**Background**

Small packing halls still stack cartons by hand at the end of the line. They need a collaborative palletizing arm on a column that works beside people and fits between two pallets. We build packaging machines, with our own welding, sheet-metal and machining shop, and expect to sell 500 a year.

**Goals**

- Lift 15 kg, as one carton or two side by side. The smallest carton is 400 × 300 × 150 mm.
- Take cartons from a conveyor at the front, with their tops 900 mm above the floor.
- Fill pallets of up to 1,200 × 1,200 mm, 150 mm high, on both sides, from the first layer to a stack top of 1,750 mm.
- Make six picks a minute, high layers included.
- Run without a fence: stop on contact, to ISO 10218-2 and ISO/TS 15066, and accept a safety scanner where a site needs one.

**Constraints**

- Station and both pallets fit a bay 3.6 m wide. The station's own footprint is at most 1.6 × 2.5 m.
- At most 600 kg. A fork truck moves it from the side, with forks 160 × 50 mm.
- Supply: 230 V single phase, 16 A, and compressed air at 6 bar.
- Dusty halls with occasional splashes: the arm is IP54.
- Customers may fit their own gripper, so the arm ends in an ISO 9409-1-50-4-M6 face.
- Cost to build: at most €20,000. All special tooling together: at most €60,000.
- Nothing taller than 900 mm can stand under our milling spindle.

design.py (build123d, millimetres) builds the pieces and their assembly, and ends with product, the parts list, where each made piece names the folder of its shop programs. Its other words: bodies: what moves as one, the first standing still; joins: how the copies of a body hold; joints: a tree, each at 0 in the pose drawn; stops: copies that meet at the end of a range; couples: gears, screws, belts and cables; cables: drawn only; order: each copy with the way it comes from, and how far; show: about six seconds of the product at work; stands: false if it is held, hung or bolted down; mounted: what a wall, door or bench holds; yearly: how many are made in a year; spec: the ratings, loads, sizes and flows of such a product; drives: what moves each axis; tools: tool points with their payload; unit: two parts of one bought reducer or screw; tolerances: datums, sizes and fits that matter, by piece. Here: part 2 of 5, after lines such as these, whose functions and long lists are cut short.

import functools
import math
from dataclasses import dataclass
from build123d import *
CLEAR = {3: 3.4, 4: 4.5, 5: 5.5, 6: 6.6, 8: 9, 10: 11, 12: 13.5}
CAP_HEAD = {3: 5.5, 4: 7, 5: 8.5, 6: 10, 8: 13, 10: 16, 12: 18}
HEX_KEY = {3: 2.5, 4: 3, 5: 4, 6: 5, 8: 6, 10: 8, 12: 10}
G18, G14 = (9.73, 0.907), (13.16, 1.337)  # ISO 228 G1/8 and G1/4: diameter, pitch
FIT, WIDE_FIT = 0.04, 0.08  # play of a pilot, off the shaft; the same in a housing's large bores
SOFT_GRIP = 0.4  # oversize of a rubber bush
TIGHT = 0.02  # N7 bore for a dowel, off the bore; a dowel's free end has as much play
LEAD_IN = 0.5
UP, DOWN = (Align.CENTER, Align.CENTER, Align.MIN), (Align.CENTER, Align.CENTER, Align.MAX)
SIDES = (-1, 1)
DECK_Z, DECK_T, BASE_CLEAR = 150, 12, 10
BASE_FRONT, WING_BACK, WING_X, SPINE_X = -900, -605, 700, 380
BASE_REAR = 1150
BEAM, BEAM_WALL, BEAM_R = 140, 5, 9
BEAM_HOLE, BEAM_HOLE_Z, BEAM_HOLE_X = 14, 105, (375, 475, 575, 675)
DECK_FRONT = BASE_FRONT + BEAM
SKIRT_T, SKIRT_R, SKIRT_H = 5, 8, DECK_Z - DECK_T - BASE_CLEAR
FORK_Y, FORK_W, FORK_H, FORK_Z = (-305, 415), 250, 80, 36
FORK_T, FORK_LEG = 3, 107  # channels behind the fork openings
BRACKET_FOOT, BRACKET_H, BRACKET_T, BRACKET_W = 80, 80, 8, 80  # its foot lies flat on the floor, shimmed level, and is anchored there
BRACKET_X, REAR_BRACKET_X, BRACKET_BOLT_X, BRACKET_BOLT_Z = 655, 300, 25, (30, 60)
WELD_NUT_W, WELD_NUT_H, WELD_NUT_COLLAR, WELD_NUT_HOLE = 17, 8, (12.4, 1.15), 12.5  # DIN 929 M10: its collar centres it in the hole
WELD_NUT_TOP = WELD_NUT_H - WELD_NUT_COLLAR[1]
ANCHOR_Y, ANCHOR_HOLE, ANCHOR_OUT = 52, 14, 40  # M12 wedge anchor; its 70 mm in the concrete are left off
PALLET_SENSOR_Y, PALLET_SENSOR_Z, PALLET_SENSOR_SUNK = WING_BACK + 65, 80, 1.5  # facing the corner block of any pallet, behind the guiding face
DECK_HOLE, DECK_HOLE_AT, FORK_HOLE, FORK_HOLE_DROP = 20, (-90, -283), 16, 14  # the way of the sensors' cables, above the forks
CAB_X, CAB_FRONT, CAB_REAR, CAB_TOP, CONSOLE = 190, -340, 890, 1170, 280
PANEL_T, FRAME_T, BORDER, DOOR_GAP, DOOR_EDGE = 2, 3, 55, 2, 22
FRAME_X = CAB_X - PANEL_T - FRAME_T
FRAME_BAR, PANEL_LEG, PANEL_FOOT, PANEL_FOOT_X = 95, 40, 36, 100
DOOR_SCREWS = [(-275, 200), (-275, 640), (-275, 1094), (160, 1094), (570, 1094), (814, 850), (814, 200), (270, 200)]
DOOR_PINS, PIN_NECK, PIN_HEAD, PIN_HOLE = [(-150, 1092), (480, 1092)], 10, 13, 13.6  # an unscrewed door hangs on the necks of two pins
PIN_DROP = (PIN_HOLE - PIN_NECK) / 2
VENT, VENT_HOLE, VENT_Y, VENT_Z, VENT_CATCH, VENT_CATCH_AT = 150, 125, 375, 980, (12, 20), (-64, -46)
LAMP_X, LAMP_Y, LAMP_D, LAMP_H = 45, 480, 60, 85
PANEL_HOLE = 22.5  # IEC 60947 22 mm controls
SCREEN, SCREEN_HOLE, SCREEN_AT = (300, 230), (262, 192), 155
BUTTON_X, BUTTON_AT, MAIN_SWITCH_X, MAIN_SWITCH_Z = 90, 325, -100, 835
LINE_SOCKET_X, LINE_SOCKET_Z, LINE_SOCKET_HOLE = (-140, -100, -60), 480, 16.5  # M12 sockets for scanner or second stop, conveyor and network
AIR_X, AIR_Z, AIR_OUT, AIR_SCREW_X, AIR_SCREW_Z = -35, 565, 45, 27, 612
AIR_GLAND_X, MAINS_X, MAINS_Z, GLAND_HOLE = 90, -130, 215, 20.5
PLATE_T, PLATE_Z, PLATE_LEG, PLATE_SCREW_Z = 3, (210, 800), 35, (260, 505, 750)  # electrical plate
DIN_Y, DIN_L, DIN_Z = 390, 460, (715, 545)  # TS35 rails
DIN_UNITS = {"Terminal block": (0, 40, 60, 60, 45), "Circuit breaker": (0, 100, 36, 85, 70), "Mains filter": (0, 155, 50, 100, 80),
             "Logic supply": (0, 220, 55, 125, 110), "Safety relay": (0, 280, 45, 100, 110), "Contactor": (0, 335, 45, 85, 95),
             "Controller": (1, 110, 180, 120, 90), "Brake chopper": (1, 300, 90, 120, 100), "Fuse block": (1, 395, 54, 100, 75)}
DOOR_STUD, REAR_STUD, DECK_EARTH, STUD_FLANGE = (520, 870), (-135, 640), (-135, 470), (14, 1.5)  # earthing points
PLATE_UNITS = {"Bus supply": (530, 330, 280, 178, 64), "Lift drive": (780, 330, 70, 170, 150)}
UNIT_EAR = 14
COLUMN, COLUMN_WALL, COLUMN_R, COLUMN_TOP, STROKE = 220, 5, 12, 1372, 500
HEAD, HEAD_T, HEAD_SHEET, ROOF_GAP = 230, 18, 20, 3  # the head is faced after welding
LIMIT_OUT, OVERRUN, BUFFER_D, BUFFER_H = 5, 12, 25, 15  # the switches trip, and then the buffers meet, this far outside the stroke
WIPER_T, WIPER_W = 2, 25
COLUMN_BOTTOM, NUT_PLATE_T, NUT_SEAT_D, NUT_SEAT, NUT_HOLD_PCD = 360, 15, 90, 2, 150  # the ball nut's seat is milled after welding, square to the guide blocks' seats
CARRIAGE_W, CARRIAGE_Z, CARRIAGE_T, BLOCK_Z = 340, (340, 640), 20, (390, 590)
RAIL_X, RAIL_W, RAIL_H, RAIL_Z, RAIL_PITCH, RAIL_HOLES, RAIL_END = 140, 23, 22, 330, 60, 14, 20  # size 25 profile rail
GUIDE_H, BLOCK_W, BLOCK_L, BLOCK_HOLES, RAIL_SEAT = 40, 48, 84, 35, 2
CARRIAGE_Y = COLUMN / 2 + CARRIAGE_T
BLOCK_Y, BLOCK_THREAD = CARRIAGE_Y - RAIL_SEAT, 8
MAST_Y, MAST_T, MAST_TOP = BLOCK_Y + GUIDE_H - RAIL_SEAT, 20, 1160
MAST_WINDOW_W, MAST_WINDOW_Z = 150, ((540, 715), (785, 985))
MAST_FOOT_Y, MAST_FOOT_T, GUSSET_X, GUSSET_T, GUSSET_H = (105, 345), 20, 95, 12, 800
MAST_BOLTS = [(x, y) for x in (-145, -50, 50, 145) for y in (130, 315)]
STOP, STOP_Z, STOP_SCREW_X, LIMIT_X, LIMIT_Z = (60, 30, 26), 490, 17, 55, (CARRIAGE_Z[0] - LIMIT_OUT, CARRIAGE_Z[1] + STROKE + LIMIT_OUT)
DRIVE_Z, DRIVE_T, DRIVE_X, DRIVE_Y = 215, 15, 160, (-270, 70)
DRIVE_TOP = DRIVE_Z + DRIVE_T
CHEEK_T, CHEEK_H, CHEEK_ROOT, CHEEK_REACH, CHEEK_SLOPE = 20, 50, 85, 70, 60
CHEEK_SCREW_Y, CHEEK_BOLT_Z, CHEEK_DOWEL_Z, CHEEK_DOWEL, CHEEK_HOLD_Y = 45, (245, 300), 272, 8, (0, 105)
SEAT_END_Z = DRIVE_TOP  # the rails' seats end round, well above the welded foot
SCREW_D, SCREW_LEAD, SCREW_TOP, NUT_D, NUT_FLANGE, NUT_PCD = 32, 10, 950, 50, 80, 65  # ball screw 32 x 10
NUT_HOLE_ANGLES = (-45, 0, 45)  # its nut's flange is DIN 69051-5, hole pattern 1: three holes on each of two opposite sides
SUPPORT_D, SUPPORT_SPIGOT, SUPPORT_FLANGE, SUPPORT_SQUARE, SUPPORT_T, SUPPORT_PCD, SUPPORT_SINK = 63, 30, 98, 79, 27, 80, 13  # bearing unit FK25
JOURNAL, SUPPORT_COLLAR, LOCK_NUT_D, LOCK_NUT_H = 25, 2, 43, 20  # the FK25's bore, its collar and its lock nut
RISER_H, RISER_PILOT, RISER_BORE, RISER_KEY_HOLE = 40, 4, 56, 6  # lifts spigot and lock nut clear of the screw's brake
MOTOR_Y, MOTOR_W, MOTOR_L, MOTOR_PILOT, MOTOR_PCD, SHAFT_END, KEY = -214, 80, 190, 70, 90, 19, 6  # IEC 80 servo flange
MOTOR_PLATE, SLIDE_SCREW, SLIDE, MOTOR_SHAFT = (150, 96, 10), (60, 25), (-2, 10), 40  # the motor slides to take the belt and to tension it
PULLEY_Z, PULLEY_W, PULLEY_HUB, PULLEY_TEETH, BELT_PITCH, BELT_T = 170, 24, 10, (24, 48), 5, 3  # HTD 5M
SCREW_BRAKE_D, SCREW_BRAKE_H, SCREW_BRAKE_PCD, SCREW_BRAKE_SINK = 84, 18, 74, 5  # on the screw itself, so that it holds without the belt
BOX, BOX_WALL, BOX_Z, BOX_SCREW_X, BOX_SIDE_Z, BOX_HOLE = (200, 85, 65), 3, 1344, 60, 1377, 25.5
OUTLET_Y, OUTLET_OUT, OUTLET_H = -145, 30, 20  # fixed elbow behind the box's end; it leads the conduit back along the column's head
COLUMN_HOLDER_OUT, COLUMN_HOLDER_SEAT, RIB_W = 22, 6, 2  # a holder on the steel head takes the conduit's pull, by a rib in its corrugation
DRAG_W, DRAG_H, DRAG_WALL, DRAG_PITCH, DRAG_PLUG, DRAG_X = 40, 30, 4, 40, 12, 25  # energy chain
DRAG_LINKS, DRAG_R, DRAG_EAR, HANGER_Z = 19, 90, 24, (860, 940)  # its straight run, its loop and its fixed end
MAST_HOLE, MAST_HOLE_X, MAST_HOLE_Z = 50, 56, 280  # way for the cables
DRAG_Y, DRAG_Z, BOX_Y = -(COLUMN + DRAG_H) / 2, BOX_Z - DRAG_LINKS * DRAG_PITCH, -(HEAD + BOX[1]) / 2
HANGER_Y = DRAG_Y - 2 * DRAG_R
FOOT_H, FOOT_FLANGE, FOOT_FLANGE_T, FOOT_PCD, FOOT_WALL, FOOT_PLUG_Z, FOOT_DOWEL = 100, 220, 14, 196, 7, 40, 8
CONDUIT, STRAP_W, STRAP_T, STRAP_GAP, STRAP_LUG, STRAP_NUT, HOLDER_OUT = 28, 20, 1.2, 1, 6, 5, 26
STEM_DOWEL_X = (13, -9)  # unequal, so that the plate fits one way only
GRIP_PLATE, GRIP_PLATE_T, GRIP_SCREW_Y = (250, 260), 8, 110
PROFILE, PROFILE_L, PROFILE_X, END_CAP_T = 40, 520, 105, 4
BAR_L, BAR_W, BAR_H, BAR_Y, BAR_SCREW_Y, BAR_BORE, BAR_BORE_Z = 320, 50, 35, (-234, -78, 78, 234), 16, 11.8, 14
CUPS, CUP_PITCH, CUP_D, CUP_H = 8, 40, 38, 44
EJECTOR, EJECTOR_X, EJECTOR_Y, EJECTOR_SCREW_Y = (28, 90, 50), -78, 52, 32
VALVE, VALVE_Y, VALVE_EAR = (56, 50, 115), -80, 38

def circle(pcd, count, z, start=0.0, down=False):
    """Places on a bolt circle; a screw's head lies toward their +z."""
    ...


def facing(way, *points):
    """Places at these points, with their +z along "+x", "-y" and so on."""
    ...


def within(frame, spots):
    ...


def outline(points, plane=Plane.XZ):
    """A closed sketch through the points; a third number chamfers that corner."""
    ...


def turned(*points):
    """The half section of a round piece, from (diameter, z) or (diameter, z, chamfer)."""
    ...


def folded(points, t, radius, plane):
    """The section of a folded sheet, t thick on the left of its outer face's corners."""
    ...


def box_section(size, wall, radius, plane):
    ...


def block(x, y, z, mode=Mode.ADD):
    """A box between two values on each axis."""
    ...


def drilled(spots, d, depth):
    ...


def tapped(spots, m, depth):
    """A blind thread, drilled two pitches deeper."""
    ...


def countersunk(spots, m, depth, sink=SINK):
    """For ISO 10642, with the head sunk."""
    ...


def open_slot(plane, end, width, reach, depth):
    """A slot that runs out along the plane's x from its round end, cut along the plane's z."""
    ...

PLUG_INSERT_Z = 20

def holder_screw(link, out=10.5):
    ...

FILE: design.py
def holder_rib(x):
    """It lies in a groove of the corrugated conduit, which is drawn plain"""
    with BuildSketch() as rib:
        with Locations((x, 0)):
            Circle(CONDUIT / 2 + 2)
            Circle(CONDUIT / 2, mode=Mode.SUBTRACT)
    extrude(rib.sketch, RIB_W / 2, both=True)


def make_conduit_holder(link):
    r = link.d / 2
    with BuildPart() as holder:
        with BuildSketch(Plane.XY.offset(-STRAP_W / 2)):
            with Locations((r + 6, 0)):
                Rectangle(16, 26)
            Circle(r + STRAP_T + 0.2, mode=Mode.SUBTRACT)
            Rectangle(link.d + 2 * STRAP_NUT, 10.2, mode=Mode.SUBTRACT)
            with Locations((r + HOLDER_OUT, 0)):
                Circle(CONDUIT / 2 + 6)
                Circle(CONDUIT / 2 + 1, mode=Mode.SUBTRACT)
        extrude(amount=STRAP_W)
        if link.grips:
            holder_rib(r + HOLDER_OUT)
        countersunk(holder_screw(link), 4, 8, 0)
        drilled(holder_screw(link, 2 * HOLDER_OUT), 11, 2 * HOLDER_OUT - 11.5)
    return holder.part


# ---------------------------------------------------------------- standard parts
@functools.cache
def make_screw(standard, m, length):
    head = {"ISO4762": [(m, 0), (CAP_HEAD[m], 0), (CAP_HEAD[m], m, 0.08 * m), (0, m)],
            "ISO7380": [(m, 0), (1.9 * m, 0), (1.9 * m, 0.08 * m), (1.5 * m, 0.35 * m), (0.8 * m, 0.55 * m), (0, 0.55 * m)],
            "ISO10642": [(m, -0.62 * m), (2.24 * m, 0), (0, 0)]}.get(standard, [(m, 0), (0, 0)])
    with BuildPart() as screw:
        revolve(turned((0, -length), (m, -length, 0.1 * m), *head), Axis.Z)
        with BuildSketch(Plane.XY.offset(head[-1][1])):
            RegularPolygon({"ISO4017": CAP_HEAD[m], "ISO4762": HEX_KEY[m]}.get(standard, 0.55 * m) / 2, 6, major_radius=False)
        if standard == "ISO4017":
            extrude(amount=0.63 * m)
        else:
            extrude(amount=-0.45 * m, mode=Mode.SUBTRACT)
    return screw.part


def cap_screw(m, length):
    return make_screw("ISO4762", m, length)


def button_screw(m, length):
    return make_screw("ISO7380", m, length)


def sunk_screw(m, length):
    return make_screw("ISO10642", m, length)


def make_nut(bore, across, height):
    with BuildPart() as nut:
        with BuildSketch():
            RegularPolygon(across / 2, 6, major_radius=False)
            Circle(bore / 2, mode=Mode.SUBTRACT)
        extrude(amount=height)
    return nut.part


def make_weld_nut():
    """On a wall under z = 0. It is drawn as welded, with its three projections melted down"""
    collar_d, collar_h = WELD_NUT_COLLAR
    with BuildPart() as nut:
        with BuildSketch():
            RegularPolygon(WELD_NUT_W / 2, 6, major_radius=False)
        extrude(amount=WELD_NUT_TOP)
        Cylinder(collar_d / 2, collar_h, align=DOWN)
        drilled([Pos(0, 0, WELD_NUT_TOP)], 10, WELD_NUT_H)
    return nut.part


def make_round(*points):
    """A bought part that is round, from its half section."""
    with BuildPart() as part:
        revolve(turned(*points), Axis.Z)
    return part.part


def make_grommet(hole, wall):
    """For a hole in a wall under z = 0; a barb holds it behind the wall."""
    bore, seat = hole - 6, hole + SOFT_GRIP
    return make_round((bore, -wall - 3), (hole - 1, -wall - 3), (hole + 1.6, -wall), (seat, -wall), (seat, 0), (hole + 8, 0), (hole + 8, 2), (bore, 2, 1))


def make_dowel(d, length):
    return make_round((0, 0), (d, 0, 0.6), (d, length, 0.6), (0, length))


def make_spring_pin(d, length):
    """ISO 8748, for H12 holes: free, it is 0.15 to 0.4 over d. It is drawn as fitted, and its coils as a plain tube"""
    return make_round((d / 2, 0), (d + TIGHT, 0, LEAD_IN), (d + TIGHT, length, LEAD_IN), (d / 2, length))


# ================================================================ base
CAB_FEET = [(side * PANEL_FOOT_X, y) for side in SIDES for y in (CAB_FRONT + PANEL_T + 22, CAB_REAR + 20)]
BRACKETS = [Pos(side * BRACKET_X, BASE_FRONT, 0) * Rot(0, 0, 180) for side in SIDES] + [Pos(side * REAR_BRACKET_X, BASE_REAR, 0) for side in SIDES]


def bracket_bolts(y):
    return facing("+y", *[(side * BRACKET_BOLT_X, y, z) for side in SIDES for z in BRACKET_BOLT_Z])


def anchors(z):
    return [bracket * Pos(0, ANCHOR_Y, z) for bracket in BRACKETS]


def on_deck(points, z=DECK_Z):
    return [Pos(x, y, z) for x, y in points]


def make_deck():
    half = [(WING_X, DECK_FRONT), (WING_X, WING_BACK), (SPINE_X, WING_BACK), (SPINE_X, BASE_REAR)]
    with BuildPart() as deck:
        with BuildSketch(Plane.XY.offset(DECK_Z - DECK_T)) as plan:
            Polygon(*half, *[(-x, y) for x, y in reversed(half)], align=None)
            fillet([v for v in plan.vertices() if abs(v.X) > SPINE_X + 1 and v.Y > DECK_FRONT + 1], SKIRT_R + SKIRT_T)
        extrude(amount=DECK_T)
        for points, d in ((MAST_BOLTS, 12), (CAB_FEET, 8), ([DECK_EARTH], 5), ([DECK_HOLE_AT], DECK_HOLE)):
            drilled(on_deck(points), d, DECK_T)
    return deck.part


def make_front_beam():
    with BuildPart() as beam:
        extrude(box_section(BEAM, BEAM_WALL, BEAM_R, Plane((0, BASE_FRONT + BEAM / 2, DECK_Z - BEAM / 2), (0, 1, 0), (1, 0, 0))), WING_X, both=True)
        drilled(facing("-y", *[(side * x, BASE_FRONT, BEAM_HOLE_Z) for side in SIDES for x in BEAM_HOLE_X]), BEAM_HOLE, BEAM_WALL)
        drilled([bolt for bracket in BRACKETS[:2] for bolt in within(bracket, bracket_bolts(0))], WELD_NUT_HOLE, BEAM_WALL)
    return beam.part


def make_side_skirt():
    """The web of the base, from the front beam to the rear skirt; it runs on under the wing"""
    with BuildPart() as skirt:
        block((-SKIRT_T / 2, SKIRT_T / 2), (DECK_FRONT, BASE_REAR), (BASE_CLEAR, DECK_Z - DECK_T))
        with BuildSketch(Plane.YZ):
            with Locations(*[(y, FORK_Z + FORK_H / 2) for y in FORK_Y]):
                RectangleRounded(FORK_W - 8, FORK_H, 5)
        extrude(amount=SKIRT_T, both=True, mode=Mode.SUBTRACT)
        drilled(facing("+x", (SKIRT_T / 2, PALLET_SENSOR_Y, PALLET_SENSOR_Z)), 18, SKIRT_T)  # M18 x 1
    return skirt.part


def make_wing_skirt():
    with BuildPart() as skirt:
        extrude(folded([(WING_X, DECK_FRONT), (WING_X, WING_BACK), (SPINE_X, WING_BACK)], SKIRT_T, SKIRT_R, Plane.XY), SKIRT_H / 2, both=True)
    return skirt.part


def make_rear_skirt():
    with BuildPart() as skirt:
        block((SKIRT_T - SPINE_X, SPINE_X - SKIRT_T), (BASE_REAR - SKIRT_T, BASE_REAR), (BASE_CLEAR, DECK_Z - DECK_T))
        drilled([bolt for bracket in BRACKETS[2:] for bolt in within(bracket, bracket_bolts(0))], WELD_NUT_HOLE, SKIRT_T)
    return skirt.part


FORK_HOLE_AT, = facing("-y", (DECK_HOLE_AT[0], -FORK_W / 2 - FORK_T, -FORK_HOLE_DROP))


def make_fork_channel():
    half = FORK_W / 2 + FORK_T
    with BuildPart() as channel:
        extrude(folded([(-half, 0), (-half, -FORK_LEG), (half, -FORK_LEG), (half, 0)], FORK_T, 5, Plane.YZ), SPINE_X - SKIRT_T, both=True)
        drilled([FORK_HOLE_AT], FORK_HOLE, FORK_T)
    return channel.part


def make_floor_bracket():
    with BuildPart() as bracket:
        extrude(outline([(0, 0), (0, BRACKET_H), (BRACKET_T, BRACKET_H), (BRACKET_T, BRACKET_T), (BRACKET_FOOT, BRACKET_T), (BRACKET_FOOT, 0)], Plane.YZ), BRACKET_W / 2, both=True)
        drilled(bracket_bolts(BRACKET_T), CLEAR[10], BRACKET_T)
        drilled([Pos(0, ANCHOR_Y, BRACKET_T)], ANCHOR_HOLE, BRACKET_T)
    return bracket.part


# ================================================================ lift but for the column's head
MAST_Z, MAST_BACK, RAIL_FOOT = DECK_Z + MAST_FOOT_T, MAST_Y + MAST_T, BLOCK_Y + GUIDE_H
RAIL_HOLE_Z = [RAIL_END + k * RAIL_PITCH for k in range(RAIL_HOLES)]
BLOCK_SEAT_X = RAIL_X - BLOCK_W / 2 - 0.5
BLOCKS = [Pos(side * RAIL_X, BLOCK_Y, z) for side in SIDES for z in BLOCK_Z]
BLOCK_SCREWS = [(a * BLOCK_HOLES / 2, b * BLOCK_HOLES / 2) for a in SIDES for b in SIDES]
STOP_AWAY = STOP[1] + BUFFER_H + OVERRUN
STOPS = [*facing("-y", (0, MAST_Y, STOP_Z - STOP_AWAY)), facing("-y", (0, MAST_Y, STOP_Z + STROKE + STOP_AWAY))[0] * Rot(0, 0, 180), *facing("+y", (0, CARRIAGE_Y, STOP_Z))]
BUFFER_SEAT, = facing("+y", (0, STOP[1] / 2, STOP[2] / 2))
PLATE_SCREW_X, NUT_PLATE_Z, SUPPORT_Z = 22, COLUMN_BOTTOM - NUT_PLATE_T, DRIVE_TOP + RISER_H
NUT_Z, SUPPORT_TOP = NUT_PLATE_Z + NUT_SEAT, SUPPORT_Z + SUPPORT_T
CHEEKS = [Pos(side * RAIL_X, 0, 0) for side in SIDES]


def rail_screws(y):
    return facing("-y", *[(side * RAIL_X, y, RAIL_Z + z) for side in SIDES for z in RAIL_HOLE_Z])


def block_screws(y):
    return facing("-y", *[(side * RAIL_X + dx, y, z + dz) for side in SIDES for z in BLOCK_Z for dx, dz in BLOCK_SCREWS])


def on_cheeks(spots):
    return [cheek * spot for cheek in CHEEKS for spot in spots]


def cheek_bolts(y):
    return facing("+y", *[(0, y, z) for z in CHEEK_BOLT_Z])


def cheek_screws(z):
    return [Pos(0, side * CHEEK_SCREW_Y, z) for side in SIDES]


def cheek_dowel(way, y):
    return facing(way, (0, y, CHEEK_DOWEL_Z))


def support_screws(z):
    return circle(SUPPORT_PCD, 4, z, 45)


def stop_screws(stops, z):
    return [stop * Pos(side * STOP_SCREW_X, 0, z) for stop in stops for side in SIDES]


def drag_screws(y):
    return facing("-y", *[(DRAG_X, y, BOX_Z - k * DRAG_PITCH) for k in (1, 2)])


def hanger_screws(out):
    return facing("+x", *[(DRAG_X - DRAG_W / 2 + out, HANGER_Y + (DRAG_H + DRAG_EAR) / 2, z) for z in (HANGER_Z[0] + 20, HANGER_Z[1] - 20)])


def screw_brake_screws(z):
    return circle(SCREW_BRAKE_PCD, 4, z, down=True)


def box_screws(y):
    return facing("-y", *[(side * BOX_SCREW_X, y, COLUMN_TOP - HEAD_T / 2) for side in SIDES])


def column_holder_screw(out):
    return facing("+x", (out, 0, 0))


def plate_screws(y):
    return facing("+y", *[(PLATE_SCREW_X, y, z) for z in PLATE_SCREW_Z])


def limit_spots():
    return facing("-y", *[(LIMIT_X, MAST_Y, z) for z in LIMIT_Z])


def make_mast_plate():
    with BuildPart() as plate:
        block((-CARRIAGE_W / 2, CARRIAGE_W / 2), (MAST_Y, MAST_BACK), (MAST_Z, MAST_TOP))
        for side in SIDES:
            open_slot(Plane((side * RAIL_X, MAST_Y, 0), (0, 0, 1), (0, 1, 0)), SEAT_END_Z, RAIL_W, MAST_TOP, RAIL_SEAT)
        with BuildSketch(Plane.XZ.offset(-MAST_BACK)):
            for low, high in MAST_WINDOW_Z:
                with Locations((0, (low + high) / 2)):
                    RectangleRounded(MAST_WINDOW_W, high - low, 25)
        extrude(amount=MAST_T, mode=Mode.SUBTRACT)
        drilled(rail_screws(MAST_Y) + plate_screws(MAST_BACK), 6, MAST_T)
        drilled(stop_screws(STOPS[:2], 0), 8, MAST_T)
        drilled(on_cheeks(cheek_bolts(MAST_BACK)), CLEAR[10], MAST_T)
        drilled(on_cheeks(cheek_dowel("-y", RAIL_FOOT)), CHEEK_DOWEL + TIGHT, 12)
        drilled(facing("-y", (-MAST_HOLE_X, MAST_Y, MAST_HOLE_Z)), MAST_HOLE, MAST_T)
        drilled(limit_spots(), 12, MAST_T)  # M12 x 1
    return plate.part

def make_mast_foot():
    with BuildPart() as foot:
        block((-CARRIAGE_W / 2, CARRIAGE_W / 2), MAST_FOOT_Y, (DECK_Z, MAST_Z))
        fillet(foot.edges().filter_by(Axis.Z), 10)
        drilled(on_deck(MAST_BOLTS, MAST_Z), CLEAR[12], MAST_FOOT_T)
    return foot.part


def make_mast_gusset():
    toe, top = MAST_FOOT_Y[1] - 12, MAST_Z + GUSSET_H
    with BuildPart() as gusset:
        extrude(outline([(MAST_BACK, MAST_Z, 15), (toe, MAST_Z), (toe, MAST_Z + 40), (MAST_BACK + 25, top), (MAST_BACK, top)], Plane.YZ), GUSSET_T / 2, both=True)
    return gusset.part


def make_column_tube():
    with BuildPart() as tube:
        extrude(box_section(COLUMN, COLUMN_WALL, COLUMN_R, Plane.XY.offset(COLUMN_BOTTOM)), COLUMN_TOP - HEAD_T - COLUMN_BOTTOM)
        drilled(drag_screws(-COLUMN / 2), 5, COLUMN_WALL)
    return tube.part


COLUMN_HOLDER = Pos(HEAD / 2, 0, COLUMN_TOP - HEAD_T / 2) * Rot(-90, 0, 0)  # z along the conduit


def make_column_head():
    with BuildPart() as head:
        with BuildSketch(Plane.XY.offset(COLUMN_TOP - HEAD_T)):
            RectangleRounded(HEAD, HEAD, COLUMN_R + 5)
            Circle(60, mode=Mode.SUBTRACT)
        extrude(amount=HEAD_T)
        drilled(circle(FOOT_PCD, 8, COLUMN_TOP, 22.5), 12, HEAD_T)
        drilled(circle(FOOT_PCD, 2, COLUMN_TOP, 45), FOOT_DOWEL - TIGHT, HEAD_T)
        tapped(box_screws(-HEAD / 2) + within(COLUMN_HOLDER, column_holder_screw(0)), 6, 11)
    return head.part


def ball_nut_screws(z, down=False):
    return [spot for angle in NUT_HOLE_ANGLES for spot in circle(NUT_PCD, 2, z, angle, down)]


def nut_plate_holding_holes():
    return circle(NUT_HOLD_PCD, 2, COLUMN_BOTTOM)


def make_nut_plate():
    with BuildPart() as plate:
        with BuildSketch(Plane.XY.offset(NUT_PLATE_Z)):
            with Locations((0, (COLUMN - HEAD) / 4)):
                RectangleRounded(HEAD, (HEAD + COLUMN) / 2, COLUMN_R)
            Circle(NUT_D / 2 + 0.5, mode=Mode.SUBTRACT)
        extrude(amount=NUT_PLATE_T)
        drilled(facing("-z", (0, 0, NUT_PLATE_Z)), NUT_SEAT_D, NUT_SEAT)
        drilled(ball_nut_screws(COLUMN_BOTTOM), 8, NUT_PLATE_T)
        drilled(nut_plate_holding_holes(), CLEAR[8], NUT_PLATE_T)
    return plate.part


def make_carriage():
    with BuildPart() as carriage:
        block((-CARRIAGE_W / 2, CARRIAGE_W / 2), (COLUMN / 2, CARRIAGE_Y), CARRIAGE_Z)
        fillet(carriage.edges().filter_by(Axis.Y), 10)
        for side in SIDES:
            block((side * BLOCK_SEAT_X, side * CARRIAGE_W), (BLOCK_Y, CARRIAGE_Y), CARRIAGE_Z, Mode.SUBTRACT)
        drilled(block_screws(COLUMN / 2), CLEAR[6], CARRIAGE_T)
        drilled(stop_screws(STOPS[2:], 0), 8, CARRIAGE_T)
    return carriage.part


def make_stop_block():
    with BuildPart() as stop:
        Box(*STOP, align=UP)
        drilled(stop_screws([Pos()], STOP[2]), CLEAR[8], STOP[2])
        drilled(stop_screws([Pos()], STOP[2]), 15, 9)
        tapped([BUFFER_SEAT], 6, 13)
    return stop.part


def motor_screws(z):
    return within(Pos(0, MOTOR_Y, 0), circle(MOTOR_PCD, 4, z, 45))


def slide_screws(z):
    return [Pos(a * SLIDE_SCREW[0], MOTOR_Y + b * SLIDE_SCREW[1], z) for a in SIDES for b in SIDES]


def make_motor_plate():
    with BuildPart() as plate:
        with BuildSketch(Plane.XY.offset(DRIVE_Z)):
            with Locations((0, MOTOR_Y)):
                RectangleRounded(*MOTOR_PLATE[:2], 8)
        extrude(amount=-MOTOR_PLATE[2])
        drilled([Pos(0, MOTOR_Y, DRIVE_Z)], MOTOR_PILOT, MOTOR_PLATE[2])
        drilled(motor_screws(DRIVE_Z), 6, MOTOR_PLATE[2])
        drilled(slide_screws(DRIVE_Z), 8, MOTOR_PLATE[2])
    return plate.part


def make_drive_plate():
    travel = SLIDE[1] - SLIDE[0]
    with BuildPart() as plate:
        block((-DRIVE_X, DRIVE_X), DRIVE_Y, (DRIVE_Z, DRIVE_TOP))
        fillet(plate.edges().filter_by(Axis.Z), 15)
        drilled([Pos(0, 0, DRIVE_TOP)], SUPPORT_D, DRIVE_T)
        with BuildSketch(Plane.XY.offset(DRIVE_Z).shift_origin((0, sum(SLIDE) / 2, DRIVE_Z))):
            with Locations((0, MOTOR_Y)):
                RectangleRounded(MOTOR_W + 4, MOTOR_W + 4 + travel, 6)
            with Locations(*slide_screws(0)):
                SlotOverall(CLEAR[10] + travel, CLEAR[10], rotation=90)
        extrude(amount=DRIVE_T, mode=Mode.SUBTRACT)
        drilled(support_screws(DRIVE_TOP), 8, DRIVE_T)
        drilled(screw_brake_screws(DRIVE_Z), 4, DRIVE_T)
        drilled(on_cheeks(cheek_screws(DRIVE_TOP)), 10, DRIVE_T)
    return plate.part


def cheek_holding_holes():
    return facing("+x", *[(CHEEK_T / 2, y, DRIVE_TOP + CHEEK_H / 2) for y in CHEEK_HOLD_Y])


def make_drive_cheek(stock=0.0):
    """Its rear and its lower edge are milled square to each other; stock is left on both."""
    back, low, arm, root = RAIL_FOOT + stock, DRIVE_TOP - stock, DRIVE_TOP + CHEEK_H, DRIVE_TOP + CHEEK_ROOT
    with BuildPart() as cheek:
        extrude(outline([(-CHEEK_REACH, low), (back, low), (back, root), (CHEEK_REACH + CHEEK_SLOPE, root), (CHEEK_REACH, arm), (-CHEEK_REACH, arm, 5)], Plane.YZ), CHEEK_T / 2, both=True)
        drilled(cheek_holding_holes(), CLEAR[8], CHEEK_T)
        if not stock:
            drilled(cheek_screws(arm), CLEAR[10], CHEEK_H)
            tapped(cheek_bolts(back), 10, 20)
            drilled(cheek_dowel("+y", back), CHEEK_DOWEL - TIGHT, 12)
    return cheek.part


def make_support_riser():
    """The bearing unit's lock nut is tightened from below, and its set screw through the hole in the side."""
    pilot, floor = DRIVE_TOP - RISER_PILOT, SUPPORT_Z - SUPPORT_SPIGOT - 1
    with BuildPart() as riser:
        revolve(turned((RISER_BORE, pilot), (SUPPORT_D - FIT, pilot, LEAD_IN), (SUPPORT_D - FIT, DRIVE_TOP), (SUPPORT_FLANGE, DRIVE_TOP, LEAD_IN), (SUPPORT_FLANGE, SUPPORT_Z, LEAD_IN),
                       (SUPPORT_D, SUPPORT_Z, LEAD_IN), (SUPPORT_D, floor), (RISER_BORE, floor)), Axis.Z)
        drilled(support_screws(SUPPORT_Z), CLEAR[8], RISER_H)
        drilled(facing("-y", (0, -SUPPORT_FLANGE / 2, (DRIVE_TOP + floor) / 2)), RISER_KEY_HOLE, SUPPORT_FLANGE / 2)
    return riser.part


# ---------------------------------------------------------------- bought for the lift
RAIL_SEAT_Y, PULLEY_TOP = RAIL_FOOT - RAIL_H + 9, PULLEY_Z + PULLEY_W
PULLEY_D = [teeth * BELT_PITCH / math.pi - 1.14 for teeth in PULLEY_TEETH]
HUB_TOP, SET_SCREW_Z, SHAFT_TIP = PULLEY_TOP + PULLEY_HUB, PULLEY_TOP + PULLEY_HUB / 2, DRIVE_Z - MOTOR_SHAFT
SCREW_TIP, HUB_DOWN = PULLEY_Z - PULLEY_HUB, Pos(0, 0, PULLEY_Z + PULLEY_TOP) * Rot(180, 0, 0)  # the screw's pulley is turned over, to leave room for the brake


def drag_links(y, top, links):
    """Closed links of the energy chain, downward from top, with the seams between them."""
    with BuildSketch(Plane((DRAG_X, y, top))) as section:
        RectangleRounded(DRAG_W, DRAG_H, 1)
        Rectangle(DRAG_W - 2 * DRAG_WALL, DRAG_H - 2 * DRAG_WALL, mode=Mode.SUBTRACT)
    extrude(section.sketch, -links * DRAG_PITCH)
    joints = [top - k * DRAG_PITCH for k in range(1, links)]
    with Locations(*[(DRAG_X + side * DRAG_W / 2, y, z) for z in joints for side in SIDES]):
        Box(2, DRAG_H, 2, mode=Mode.SUBTRACT)


def make_energy_chain():
    """The run that hangs straight before the column at any height; its top two joints have the holes for the screws that hold it to the column."""
    with BuildPart() as chain:
        drag_links(DRAG_Y, BOX_Z, DRAG_LINKS)
        drilled(drag_screws(-COLUMN / 2 - DRAG_WALL), CLEAR[5], DRAG_WALL)
        drilled(drag_screws(DRAG_Y - DRAG_H / 2), DRAG_PLUG, DRAG_WALL)  # the screws' way in, plugged afterwards
    return chain.part


def make_chain_end():
    x = DRAG_X - DRAG_W / 2
    with BuildPart() as end:
        drag_links(HANGER_Y, HANGER_Z[1], (HANGER_Z[1] - HANGER_Z[0]) // DRAG_PITCH)
        block((x, x + DRAG_WALL), (HANGER_Y + DRAG_H / 2 - 1, HANGER_Y + DRAG_H / 2 + DRAG_EAR), HANGER_Z)
        drilled(hanger_screws(DRAG_WALL), CLEAR[5], DRAG_WALL)
    return end.part


def make_rail():
    with BuildPart() as rail:
        block((-RAIL_W / 2 + 0.02, RAIL_W / 2 - 0.02), (-RAIL_H, 0), (0, RAIL_HOLE_Z[-1] + RAIL_END))
        for side in SIDES:
            block((side * (RAIL_W / 2 - 3), side * RAIL_W), (8 - RAIL_H, 14 - RAIL_H), (0, RAIL_HOLE_Z[-1] + RAIL_END), Mode.SUBTRACT)
        spots = facing("-y", *[(0, -RAIL_H, z) for z in RAIL_HOLE_Z])
        drilled(spots, 7, RAIL_H)
        drilled(spots, 11, 9)
    return rail.part


def make_guide_block():
    top, play = GUIDE_H - RAIL_H, 0.04
    with BuildPart() as guide:
        block((-BLOCK_W / 2, BLOCK_W / 2), (0, GUIDE_H - 5.5), (-BLOCK_L / 2, BLOCK_L / 2))
        block((-RAIL_W / 2 - play, RAIL_W / 2 + play), (top - play, top + 8 + play), (-BLOCK_L, BLOCK_L), Mode.SUBTRACT)
        block((3 - RAIL_W / 2 - play, RAIL_W / 2 - 3 + play), (top, GUIDE_H), (-BLOCK_L, BLOCK_L), Mode.SUBTRACT)
        block((-RAIL_W / 2 - play, RAIL_W / 2 + play), (top + 14 - play, GUIDE_H), (-BLOCK_L, BLOCK_L), Mode.SUBTRACT)
        drilled(facing("-y", *[(x, 0, z) for x, z in BLOCK_SCREWS]), 6, BLOCK_THREAD)
    return guide.part


def keyed_end(tip, end):
    """The parallel key on a shaft's end, toward +x."""
    block((0, SHAFT_END / 2 + 2.5), (-KEY / 2, KEY / 2), (tip + 2, end - 2))


def keyway(start, end):
    block((0, SHAFT_END / 2 + 2.8), (-KEY / 2 - 0.01, KEY / 2 + 0.01), (start, end), Mode.SUBTRACT)


def make_ball_screw():
    shoulder = SUPPORT_TOP + SUPPORT_COLLAR
    with BuildPart() as screw:
        revolve(turned((0, SCREW_TIP), (SHAFT_END, SCREW_TIP, 1), (SHAFT_END, DRIVE_Z), (JOURNAL, DRIVE_Z, LEAD_IN), (JOURNAL, shoulder), (SCREW_D, shoulder), (SCREW_D, SCREW_TOP, 2), (0, SCREW_TOP)), Axis.Z)
        keyed_end(SCREW_TIP, DRIVE_Z)
    return screw.part


def make_screw_brake():
    """Its pilot enters the bore that centres the riser of the screw's bearing unit."""
    z, low, bore, room = DRIVE_Z, DRIVE_Z - SCREW_BRAKE_H, 37, SCREW_BRAKE_PCD - 10
    with BuildPart() as brake:
        revolve(turned((bore, low), (SCREW_BRAKE_D, low, 1), (SCREW_BRAKE_D, z), (SUPPORT_D - FIT, z), (SUPPORT_D - FIT, z + 2.5, LEAD_IN), (bore, z + 2.5), (bore, z - 2.8), (room, z - 2.8), (room, z - 6.2), (bore, z - 6.2)), Axis.Z)
        drilled(screw_brake_screws(low), CLEAR[4], SCREW_BRAKE_H)
        drilled(screw_brake_screws(low), CAP_HEAD[4] + 0.4, SCREW_BRAKE_SINK)
    return brake.part


def make_screw_brake_disc():
    """The disc and its keyed hub, which lies between the screw's shoulder and the pulley, as one"""
    z, bore, hub, disc = DRIVE_Z, SHAFT_END + 0.02, 35, SCREW_BRAKE_PCD - 11
    with BuildPart() as rotor:
        revolve(turned((bore, PULLEY_TOP), (hub, PULLEY_TOP), (hub, z - 6), (disc, z - 6), (disc, z - 3), (hub, z - 3), (hub, z), (bore, z)), Axis.Z)
        keyway(PULLEY_TOP, z)
    return rotor.part


def make_ball_nut():
    with BuildPart() as nut:
        revolve(turned((SCREW_D + 0.1, NUT_Z - 14), (NUT_FLANGE, NUT_Z - 14), (NUT_FLANGE, NUT_Z), (NUT_D, NUT_Z), (NUT_D, NUT_Z + 76, 1), (SCREW_D + 0.1, NUT_Z + 76)), Axis.Z)
        drilled(ball_nut_screws(NUT_Z), CLEAR[8], 14)
    return nut.part


def make_support_housing():
    z, top, end = SUPPORT_Z, SUPPORT_TOP, SUPPORT_Z - SUPPORT_SPIGOT
    with BuildPart() as housing:
        revolve(turned((34.1, end), (SUPPORT_D - FIT, end, LEAD_IN), (SUPPORT_D - FIT, z), (SUPPORT_FLANGE, z), (SUPPORT_FLANGE, top), (34.1, top),
                       (34.1, top - 6), (44.1, top - 6), (44.1, end + 6), (34.1, end + 6)), Axis.Z)
        block(*2 * [(-SUPPORT_SQUARE / 2, SUPPORT_SQUARE / 2)], (end, top), Mode.INTERSECT)
        drilled(support_screws(top), CLEAR[8], SUPPORT_T)
        drilled(support_screws(top), 15, SUPPORT_SINK)
    return housing.part


def make_support_race():
    """The inner rings, their collars and the lock nut as one"""
    top, end = SUPPORT_TOP, SUPPORT_Z - SUPPORT_SPIGOT
    return make_round((JOURNAL, end - LOCK_NUT_H), (LOCK_NUT_D, end - LOCK_NUT_H, 1), (LOCK_NUT_D, end - SUPPORT_COLLAR), (34, end - SUPPORT_COLLAR), (34, end + 6.05), (44, end + 6.05),
                      (44, top - 6.05), (34, top - 6.05), (34, top + SUPPORT_COLLAR), (JOURNAL, top + SUPPORT_COLLAR))


def make_lift_motor():
    z = DRIVE_Z
    with BuildPart() as motor:
        with BuildSketch(Plane.XY.offset(z)):
            RectangleRounded(MOTOR_W, MOTOR_W, 6)
        extrude(amount=8)
        extrude(outline([(x * MOTOR_W / 2, y * MOTOR_W / 2, 26) for x, y in ((1, 1), (-1, 1), (-1, -1), (1, -1))], Plane.XY.offset(z + 8)), MOTOR_L - 8, dir=(0, 0, 1))
        with Locations((0, 0, z)):
            Cylinder((MOTOR_PILOT - FIT) / 2, 3, align=DOWN)
        block((MOTOR_W / 2, MOTOR_W / 2 + 18), (-12, 12), (z + MOTOR_L - 70, z + MOTOR_L - 10))
        drilled([Pos(0, 0, z + 120)], SHAFT_END + 6.1, 124)
        drilled([Pos(0, 0, z + 100)], 40.1, 80)
        drilled(circle(MOTOR_PCD, 4, z + 8, 45), CLEAR[6], 8)
    return motor.part


def make_lift_motor_shaft():
    z, d = DRIVE_Z, SHAFT_END + 6
    with BuildPart() as shaft:
        revolve(turned((0, SHAFT_TIP), (SHAFT_END, SHAFT_TIP, 1), (SHAFT_END, z), (d, z), (d, z + 20.05), (40, z + 20.05), (40, z + 99.95), (d, z + 99.95), (d, z + 119), (0, z + 119)), Axis.Z)
        keyed_end(SHAFT_TIP, HUB_TOP)
    return shaft.part


def make_pulley(d):
    """The teeth of pulleys and belt are left off"""
    z, hub, bore = PULLEY_Z, 35, SHAFT_END + 0.02
    with BuildPart() as pulley:
        revolve(turned((bore, z), (d + 7, z), (d + 7, z + 1.5), (d, z + 1.5), (d, PULLEY_TOP - 1.5), (d + 7, PULLEY_TOP - 1.5), (d + 7, PULLEY_TOP), (hub, PULLEY_TOP), (hub, HUB_TOP), (bore, HUB_TOP)), Axis.Z)
        keyway(z, HUB_TOP)
        drilled(facing("-x", (-hub / 2 - 1, 0, SET_SCREW_Z)), 5, 12)
    return pulley.part


def make_belt():
    with BuildPart() as belt:
        for grow, mode in ((BELT_T, Mode.ADD), (0, Mode.SUBTRACT)):
            small, large = (d / 2 + grow for d in PULLEY_D)
            sine = (large - small) / -MOTOR_Y
            cosine = math.sqrt(1 - sine ** 2)
            with BuildSketch(Plane.XY.offset(PULLEY_Z + 2)):
                with BuildLine():
                    top = ThreePointArc((large * cosine, -large * sine), (0, large), (-large * cosine, -large * sine))
                    end = ThreePointArc((small * cosine, MOTOR_Y - small * sine), (0, MOTOR_Y - small), (-small * cosine, MOTOR_Y - small * sine))
                    Line(top @ 0, end @ 0)
                    Line(top @ 1, end @ 1)
                make_face()
            extrude(amount=PULLEY_W - 4, dir=(0, 0, 1), mode=mode)
    return belt.part


def lid_screws(y):
    return facing("-y", *[(a * (BOX[0] / 2 - 7), y, BOX_Z + BOX[2] / 2 + b * (BOX[2] / 2 - 7)) for a in SIDES for b in SIDES])


BOX_FRONT = BOX_Y - BOX[1] / 2
BOX_GLANDS = facing("-x", (-BOX[0] / 2, BOX_Y, BOX_SIDE_Z)) + facing("+x", (BOX[0] / 2, OUTLET_Y, BOX_SIDE_Z))
BOX_NUTS = [gland * Pos(0, 0, -BOX_WALL) * Rot(180, 0, 90) for gland in BOX_GLANDS]
OUTLET, OUTLET_MOUTH = BOX_GLANDS[1] * Rot(0, 0, 90), facing("+x", (OUTLET_H, 0, OUTLET_OUT))[0]
BOX_INLET_Y = DRAG_Y - 2


def make_junction_box():
    x, back, w = BOX[0] / 2, -HEAD / 2, BOX_WALL
    with BuildPart() as box:
        block((-x, x), (BOX_FRONT + w, back), (BOX_Z, BOX_Z + BOX[2]))
        fillet(box.edges().filter_by(Axis.Y), 5)
        block((w - x, x - w), (BOX_FRONT, back - w), (BOX_Z + w, BOX_Z + BOX[2] - w), Mode.SUBTRACT)
        with Locations(*lid_screws(BOX_FRONT + w)):
            Box(9, 9, BOX[1] - w, align=DOWN)
        drilled(lid_screws(BOX_FRONT + w), 4, 12)
        drilled(box_screws(back - w), CLEAR[6], w)
        drilled(BOX_GLANDS, BOX_HOLE, w)
        with Locations((DRAG_X, BOX_INLET_Y, BOX_Z)):
            Box(DRAG_W - 2 * DRAG_WALL, 16, w, align=UP, mode=Mode.SUBTRACT)
    return box.part


def make_box_lid():
    with BuildPart() as lid:
        block((-BOX[0] / 2, BOX[0] / 2), (BOX_FRONT, BOX_FRONT + BOX_WALL), (BOX_Z, BOX_Z + BOX[2]))
        fillet(lid.edges().filter_by(Axis.Y), 5)
        drilled(lid_screws(BOX_FRONT), CLEAR[4], BOX_WALL)
    return lid.part


def make_gland(thread, bore, d, length):
    """A gland or connector: thread under z = 0, hexagon and cap nut above."""
    with BuildPart() as gland:
        revolve(turned((bore, -8), (thread, -8, LEAD_IN), (thread, 0), (d - 4, 0), (d - 4, 7), (d, 7, 1), (d, length, 3), (bore, length)), Axis.Z)
        with BuildSketch():
            RegularPolygon(d / 2 - 1, 6, major_radius=False)
            Circle(bore / 2, mode=Mode.SUBTRACT)
        extrude(amount=5)
    return gland.part


def make_arm_connector():
    """The arm's cores end in the crimp contacts of its insert."""
    with BuildPart() as connector:
        add(make_gland(25, 19, 38, 50))
        with Locations((0, 0, PLUG_INSERT_Z)):
            Cylinder(19 / 2, 14, align=UP)
    return connector.part


def make_conduit_elbow():
    """A lock nut clamps it to the box's wall; the conduit's socket looks toward +x."""
    d, bore = CONDUIT + 8, 19
    with BuildPart() as elbow:
        revolve(turned((0, -8), (25, -8, LEAD_IN), (25, 0), (30, 0), (30, OUTLET_OUT), (0, OUTLET_OUT)), Axis.Z)
        with BuildSketch():
            RegularPolygon(d / 2 - 1, 6, major_radius=False)
        extrude(amount=5)
        add(OUTLET_MOUTH * make_round((0, -OUTLET_H - d / 2), (d, -OUTLET_H - d / 2, 8), (d, 0, 1), (0, 0)))
        drilled([Pos(0, 0, OUTLET_OUT)], bore, OUTLET_OUT + 8)
        drilled([OUTLET_MOUTH], bore + 2, OUTLET_H + bore / 2 + 1)
    return elbow.part


def make_column_holder():
    """Its foot lies on x = 0, and the conduit runs along z."""
    with BuildPart() as holder:
        with BuildSketch():
            Rectangle(COLUMN_HOLDER_OUT / 2, HEAD_T, align=(Align.MIN, Align.CENTER))
            with Locations((COLUMN_HOLDER_OUT, 0)):
                Circle(CONDUIT / 2 + 6)
                Circle(CONDUIT / 2 + 1, mode=Mode.SUBTRACT)
        extrude(amount=STRAP_W / 2, both=True)
        holder_rib(COLUMN_HOLDER_OUT)
        countersunk(column_holder_screw(COLUMN_HOLDER_SEAT), 6, COLUMN_HOLDER_SEAT, 0)
        drilled(column_holder_screw(2 * COLUMN_HOLDER_OUT), 15.5, 2 * COLUMN_HOLDER_OUT - COLUMN_HOLDER_SEAT - 1)
    return holder.part


# ================================================================ cabinet
MITRE, BEND = math.tan(math.radians(22.5)), 2 * PANEL_T
ROOF = Pos(0, CAB_FRONT, CAB_TOP)
CONSOLE_TOP = Pos(0, CAB_REAR - CONSOLE, CAB_TOP) * Rot(-45, 0, 0)
REAR = Pos(0, CAB_REAR, CAB_TOP - CONSOLE) * Rot(-90, 0, 0)
FRONT_Y, REAR_H = CAB_FRONT + PANEL_T, CAB_TOP - CONSOLE - DECK_Z
LAMPS = [Pos(side * LAMP_X, LAMP_Y - CAB_FRONT, 0) for side in SIDES]
BUTTONS = [Pos(k * BUTTON_X, BUTTON_AT, 0) for k in (-1, 1, 0)]  # stop, start, brake release
LINE_SOCKETS = [Pos(x, CAB_TOP - CONSOLE - LINE_SOCKET_Z, 0) for x in LINE_SOCKET_X]
MAIN_SWITCH = Pos(MAIN_SWITCH_X, CAB_TOP - CONSOLE - MAIN_SWITCH_Z, 0)
CABINET_GLANDS = facing("-y", (MAINS_X, FRONT_Y, MAINS_Z), (AIR_GLAND_X, FRONT_Y, AIR_Z))


def screen_screws(z):
    return facing("-z", *[(a * (SCREEN[0] / 2 - 9), SCREEN_AT + b * (SCREEN[1] / 2 - 9), z) for a in SIDES for b in SIDES])


def vent_screws(z):
    return facing("-z", *[(a * (VENT / 2 - 6), b * (VENT / 2 - 6), z) for a in SIDES for b in SIDES])


def air_screws(y):
    return facing("-y", *[(AIR_X + side * AIR_SCREW_X, y, AIR_SCREW_Z) for side in SIDES])


def vent(side):
    return facing("+x" if side > 0 else "-x", (side * CAB_X, VENT_Y, VENT_Z))[0]


def door_screws(side, x=CAB_X):
    return facing("+x" if side > 0 else "-x", *[(side * x, y, z) for y, z in DOOR_SCREWS])


def inside_door(side, *points):
    return facing("-x" if side > 0 else "+x", *[(side * (CAB_X - PANEL_T), y, z) for y, z in points])


EARTH_STUDS = [*inside_door(-1, DOOR_STUD), *inside_door(1, DOOR_STUD), *facing("-y", (REAR_STUD[0], CAB_REAR - PANEL_T, REAR_STUD[1]))]


def side_outline(inset, front, bottom):
    """The cabinet from the side, set in from roof, console and rear."""
    return [(front, bottom), (CAB_REAR - inset, bottom), (CAB_REAR - inset, CAB_TOP - CONSOLE - inset * MITRE), (CAB_REAR - CONSOLE - inset * MITRE, CAB_TOP - inset), (front, CAB_TOP - inset)]


def hood_channel(length, start, end):
    """A length of the grey hood along y, outer face at z = 0; start and end are 1 where the flanges are mitred."""
    with BuildPart() as channel:
        extrude(folded([(CAB_X, -BORDER), (CAB_X, 0), (-CAB_X, 0), (-CAB_X, -BORDER)], PANEL_T, PANEL_T, Plane.XZ), length, dir=(0, 1, 0))
        ends = [(start * depth * MITRE, -depth) for depth in (BEND, BORDER)] + [(length - end * depth * MITRE, -depth) for depth in (BORDER, BEND)]
        extrude(outline([(ends[0][0], 0), *ends, (ends[-1][0], 0)], Plane.YZ), CAB_X, both=True, mode=Mode.INTERSECT)
    return channel.part


def make_roof():
    with BuildPart() as roof:
        add(hood_channel(CAB_REAR - CONSOLE - CAB_FRONT, 0, 1))
        with BuildSketch():
            with Locations((0, -CAB_FRONT)):
                RectangleRounded(HEAD + 2 * ROOF_GAP, HEAD + 2 * ROOF_GAP, COLUMN_R + 5)
            with Locations((DRAG_X, DRAG_Y - CAB_FRONT)):
                RectangleRounded(DRAG_W + 2 * ROOF_GAP, DRAG_H + 2 * ROOF_GAP, 5)
        extrude(amount=-PANEL_T, mode=Mode.SUBTRACT)
        drilled(LAMPS, PANEL_HOLE, PANEL_T)
    return roof.part


def make_column_wiper():
    """Closes the roof's opening round column and chain."""
    front = DRAG_Y - DRAG_H / 2
    with BuildPart() as wiper:
        with BuildSketch():
            with Locations((0, -DRAG_H / 2)):
                RectangleRounded(COLUMN + 2 * WIPER_W, COLUMN + DRAG_H + 2 * WIPER_W, 10)
            RectangleRounded(COLUMN, COLUMN, COLUMN_R, mode=Mode.SUBTRACT)
            with Locations((DRAG_X, front / 2)):
                RectangleRounded(DRAG_W, -front, 1, mode=Mode.SUBTRACT)
        extrude(amount=WIPER_T)
    return wiper.part


def make_console():
    with BuildPart() as console:
        add(hood_channel(CONSOLE * math.sqrt(2), 1, 1))
        with Locations((0, SCREEN_AT, 0)):
            Box(*SCREEN_HOLE, PANEL_T, align=DOWN, mode=Mode.SUBTRACT)
        drilled(screen_screws(-PANEL_T), CLEAR[4], PANEL_T)
        drilled(BUTTONS, PANEL_HOLE, PANEL_T)
    return console.part


def make_rear_panel():
    with BuildPart() as panel:
        add(hood_channel(REAR_H - BEND - 2, 1, 0))
        extrude(folded([(REAR_H - 20, -PANEL_T), (REAR_H, -PANEL_T), (REAR_H, PANEL_FOOT)], PANEL_T, PANEL_T, Plane.YZ), CAB_X - 15, both=True)
        drilled(facing("+y", *[(x, REAR_H, y - CAB_REAR) for x, y in CAB_FEET if y > 0]), CLEAR[8], PANEL_T)
        drilled(within(REAR.inverse(), plate_screws(CAB_REAR)), CLEAR[5], PANEL_T)
        drilled([MAIN_SWITCH], PANEL_HOLE, PANEL_T)
        drilled(LINE_SOCKETS, LINE_SOCKET_HOLE, PANEL_T)
    return panel.part


def make_front_panel():
    y, start = FRONT_Y, DECK_Z + BEND + 2
    with BuildPart() as panel:
        extrude(folded([(-FRAME_X, y + PANEL_LEG), (-FRAME_X, y), (FRAME_X, y), (FRAME_X, y + PANEL_LEG)], PANEL_T, PANEL_T, Plane.XY.offset(start)), CAB_TOP - PANEL_T - start, dir=(0, 0, 1))
        extrude(folded([(y, DECK_Z + 20), (y, DECK_Z), (y + PANEL_FOOT + PANEL_T, DECK_Z)], PANEL_T, PANEL_T, Plane.YZ), FRAME_X - 15, both=True)
        drilled(on_deck([foot for foot in CAB_FEET if foot[1] < 0], DECK_Z + PANEL_T), CLEAR[8], PANEL_T)
        drilled(CABINET_GLANDS, GLAND_HOLE, PANEL_T)
        drilled(air_screws(y), 6.4, PANEL_T)  # for M5 clinch nuts
    return panel.part


def make_side_frame():
    front = FRONT_Y + PANEL_T
    with BuildPart() as frame:
        with BuildSketch(Plane.YZ):
            Polygon(*side_outline(BEND, front, DECK_Z), align=None)
            with BuildSketch(mode=Mode.SUBTRACT) as window:
                Polygon(*side_outline(BEND + FRAME_BAR, front + FRAME_BAR, DECK_Z + FRAME_BAR), align=None)
                fillet(window.vertices(), 20)
        extrude(amount=FRAME_T / 2, both=True)
        drilled(door_screws(1, FRAME_T / 2), 5, FRAME_T)
        drilled(facing("+x", *[(FRAME_T / 2, y, z + PIN_DROP) for y, z in DOOR_PINS]), PIN_HOLE, FRAME_T)
    return frame.part


def make_cable_hanger():
    """Carries the energy chain's fixed end."""
    x = DRAG_X - DRAG_W / 2
    with BuildPart() as hanger:
        block((x - FRAME_T, x), (FRONT_Y + PANEL_T, HANGER_Y + DRAG_H / 2 + DRAG_EAR + 4), HANGER_Z)
        fillet(hanger.edges().filter_by(Axis.X).group_by(Axis.Y)[-1], 4)
        drilled(hanger_screws(0), 5, FRAME_T)
    return hanger.part

def make_right_door():
    bottom = DECK_Z + DOOR_GAP
    with BuildPart() as door:
        extrude(folded([(CAB_X - DOOR_EDGE, CAB_FRONT), (CAB_X, CAB_FRONT), (CAB_X, CAB_REAR)], PANEL_T, PANEL_T, Plane.XY), CAB_TOP, dir=(0, 0, 1))
        extrude(outline(side_outline(BORDER + DOOR_GAP, CAB_FRONT, bottom), Plane.YZ), CAB_X, both=True, mode=Mode.INTERSECT)
        with Locations(vent(1)):
            Box(VENT_HOLE, VENT_HOLE, PANEL_T, align=DOWN, mode=Mode.SUBTRACT)
        drilled(within(vent(1), vent_screws(-PANEL_T)), CLEAR[4], PANEL_T)
        drilled(door_screws(1), CLEAR[5] + 0.5, PANEL_T)
    return door.part


def make_left_door():
    with BuildPart() as door:
        add(mirror(make_right_door(), Plane.YZ, mode=Mode.PRIVATE))
    return door.part


def make_door_pin():
    neck = FRAME_T + 1
    return make_round((0, 0), (PIN_NECK, 0), (PIN_NECK, neck), (PIN_HEAD, neck), (PIN_HEAD, neck + 10, 3), (0, neck + 10))


def make_earth_stud():
    """Welded on before coating, and masked: the wire's lug is clamped between its bare flange and the nut."""
    d, t = STUD_FLANGE
    return make_round((0, 0), (d, 0), (d, t), (6, t), (6, t + 12, LEAD_IN), (0, t + 12))


# ---------------------------------------------------------------- electrics
EARTH = (DIN_Y + 10, 630)


def din_screws(x):
    return facing("-x", *[(x, DIN_Y + along, z) for z in DIN_Z for along in (12, DIN_L / 2, DIN_L - 12)])


def ear_screws(name, x):
    y, z, length, height, _ = PLATE_UNITS[name]
    return facing("-x", *[(x, y + a * (length / 2 - 12), z + b * (height + UNIT_EAR) / 2) for a in SIDES for b in SIDES])


def din_place(name, further=0):
    rail, along = DIN_UNITS[name][:2]
    return Pos(0, DIN_Y + along + further, DIN_Z[rail])


def make_electrical_plate():
    back = CAB_REAR - PANEL_T
    with BuildPart() as plate:
        extrude(folded([(PLATE_LEG, back), (0, back), (0, MAST_BACK), (PLATE_LEG, MAST_BACK)], PLATE_T, PLATE_T, Plane.XY.offset(PLATE_Z[0])), PLATE_Z[1] - PLATE_Z[0], dir=(0, 0, 1))
        drilled(plate_screws(MAST_BACK + PLATE_T), CLEAR[6], PLATE_T)
        drilled(plate_screws(back) + din_screws(0) + [spot for name in PLATE_UNITS for spot in ear_screws(name, 0)] + facing("-x", (0, *EARTH)), 5, PLATE_T)
    return plate.part


def make_din_rail():
    """IEC 60715 TS35 x 7.5"""
    half = [(0, 13.5), (-6.5, 13.5), (-6.5, 17.5), (-7.5, 17.5), (-7.5, 12.5), (-1, 12.5)]
    with BuildPart() as rail:
        extrude(outline(half + [(x, -z) for x, z in reversed(half)]), DIN_L, dir=(0, 1, 0))
        drilled(facing("-x", *[(-1, along, 0) for along in (12, DIN_L / 2, DIN_L - 12)]), CLEAR[5], 1)
    return rail.part


def make_din_unit(name):
    """Two sprung catches hook behind the lips of the TS35 rail."""
    width, height, depth = DIN_UNITS[name][2:]
    catch = [(-24, 17.55), (-6.45, 17.55), (-6.45, 16.9), (-5.8, 16.9), (-4, 17.9), (-4, 19), (-24, 19)]
    with BuildPart() as unit:
        block((-7.5, -depth), (-width / 2, width / 2), (-height / 2, height / 2))
        block((-depth, -depth - 8), (-width / 2, width / 2), (-height / 4, height / 4))
        for side in SIDES:
            block((0, -24), (-width, width), (side * 16.5, side * 21), Mode.SUBTRACT)
            extrude(outline([(x, side * z) for x, z in catch]), 8, both=True)
    return unit.part


def make_plate_unit(name):
    y, z, length, height, depth = PLATE_UNITS[name]
    with BuildPart() as unit:
        block((0, -depth), (y - length / 2, y + length / 2), (z - height / 2, z + height / 2))
        block((0, -2), (y - length / 2, y + length / 2), (z - height / 2 - UNIT_EAR, z + height / 2 + UNIT_EAR))
        drilled(ear_screws(name, -2), CLEAR[5], 2)
    return unit.part


def make_screen():
    with BuildPart() as screen:
        with BuildSketch():
            with Locations((0, SCREEN_AT)):
                RectangleRounded(*SCREEN, 8)
        extrude(amount=10)
        with Locations((0, SCREEN_AT, 0)):
            Box(SCREEN_HOLE[0] - 2, SCREEN_HOLE[1] - 2, 45, align=DOWN)
        with Locations((0, SCREEN_AT, 10)):
            Box(SCREEN[0] - 50, SCREEN[1] - 44, 1, align=DOWN, mode=Mode.SUBTRACT)
        drilled(screen_screws(0), 4, 8)
    return screen.part


def make_control(*head):
    """A 22 mm panel device: its neck and contacts lie under z = 0."""
    return make_round((0, -45), (20, -45), (20, -14), (22, -14), (22, 0), *head)


def make_main_switch():
    with BuildPart() as switch:
        add(make_control((0, 0)))
        Box(64, 64, 5, align=UP)
        Cylinder(26, 16, align=UP)
        Box(12, 56, 34, align=UP)
    return switch.part


def make_vent(depth):
    """Louvred filter with a finger catch at its lower right; behind it a fan, or only the mat."""
    with BuildPart() as grille:
        with BuildSketch():
            RectangleRounded(VENT, VENT, 5)
        extrude(amount=7)
        Box(VENT_HOLE - 1, VENT_HOLE - 1, depth, align=DOWN)
        with Locations((0, 0, 7)), GridLocations(13, 62, 9, 2):
            Box(6, 56, 12, align=DOWN, mode=Mode.SUBTRACT)
        with BuildSketch(Plane.XY.offset(7)):
            with Locations(VENT_CATCH_AT):
                RectangleRounded(*VENT_CATCH, 3)
        extrude(amount=-5, mode=Mode.SUBTRACT)
        drilled([Pos(0, 0, -4)], 112, depth)
        drilled(vent_screws(0), 4, 6)
    return grille.part


def make_air_regulator():
    y = FRONT_Y - AIR_OUT
    with BuildPart() as unit:
        block((AIR_X - 25, AIR_X + 25), (y - 25, FRONT_Y), (AIR_Z - 25, AIR_Z + 25))
        block((AIR_X - 37, AIR_X + 37), (FRONT_Y - 3, FRONT_Y), (AIR_Z, AIR_SCREW_Z + 12))
        with Locations((AIR_X, y, AIR_Z)):
            add(make_round((0, -125), (14, -125), (14, -110), (40, -110, 8), (40, 0), (34, 0), (34, 70, 3), (0, 70)))
        with Locations(*facing("-y", (AIR_X, y - 25, AIR_Z))):
            Cylinder(20, 18, align=UP)
        drilled(air_screws(FRONT_Y - 3), CLEAR[5], 3)
        drilled([AIR_PORT], G14[0], 11)
    return unit.part


AIR_PORT, = facing("-x", (AIR_X - 25, FRONT_Y - AIR_OUT, AIR_Z))
SHUT_OFF_L = 62


def make_shut_off_valve():
    with BuildPart() as valve:
        Box(58, 44, SHUT_OFF_L, align=UP)
        fillet(valve.edges().filter_by(Axis.Z), 5)
        Cylinder(G14[0] / 2, 9, align=DOWN)
        drilled([Pos(0, 0, SHUT_OFF_L)], G14[0], 11)
    return valve.part


def make_elbow_fitting():
    """Push-in elbow, G1/4; its mouth looks toward +x."""
    with BuildPart() as fitting:
        revolve(turned((7, -8), (G14[0], -8, LEAD_IN), (G14[0], 0), (18, 0), (18, 6), (16, 6), (16, 23, 3), (0, 23), (0, 15), (7, 15)), Axis.Z)
        with Locations(*facing("+x", (0, 0, 14))):
            Cylinder(7.5, 22, align=UP)
        drilled(facing("+x", (22, 0, 14)), 7, 22)
    return fitting.part


# ================================================================ gripper
GRIP_SCREWS = [(a * PROFILE_X, b * GRIP_SCREW_Y) for a in SIDES for b in SIDES]
BAR_SCREWS = [(a * PROFILE_X, b * BAR_SCREW_Y) for a in SIDES for b in SIDES]
EJECTOR_SCREWS = [(EJECTOR_X, a * EJECTOR_Y + b * EJECTOR_SCREW_Y) for a in SIDES for b in SIDES]
VALVE_SCREWS = [(side * VALVE_EAR, VALVE_Y) for side in SIDES]
CUP_SPOTS = facing("-z", *[((k - (CUPS - 1) / 2) * CUP_PITCH, 0, 0) for k in range(CUPS)])
BAR_ENDS = facing("-x", (-BAR_L / 2, 0, BAR_BORE_Z)) + facing("+x", (BAR_L / 2, 0, BAR_BORE_Z))


def stem_dowels(z):
    return facing("-z", *[(x, 0, z) for x in STEM_DOWEL_X])
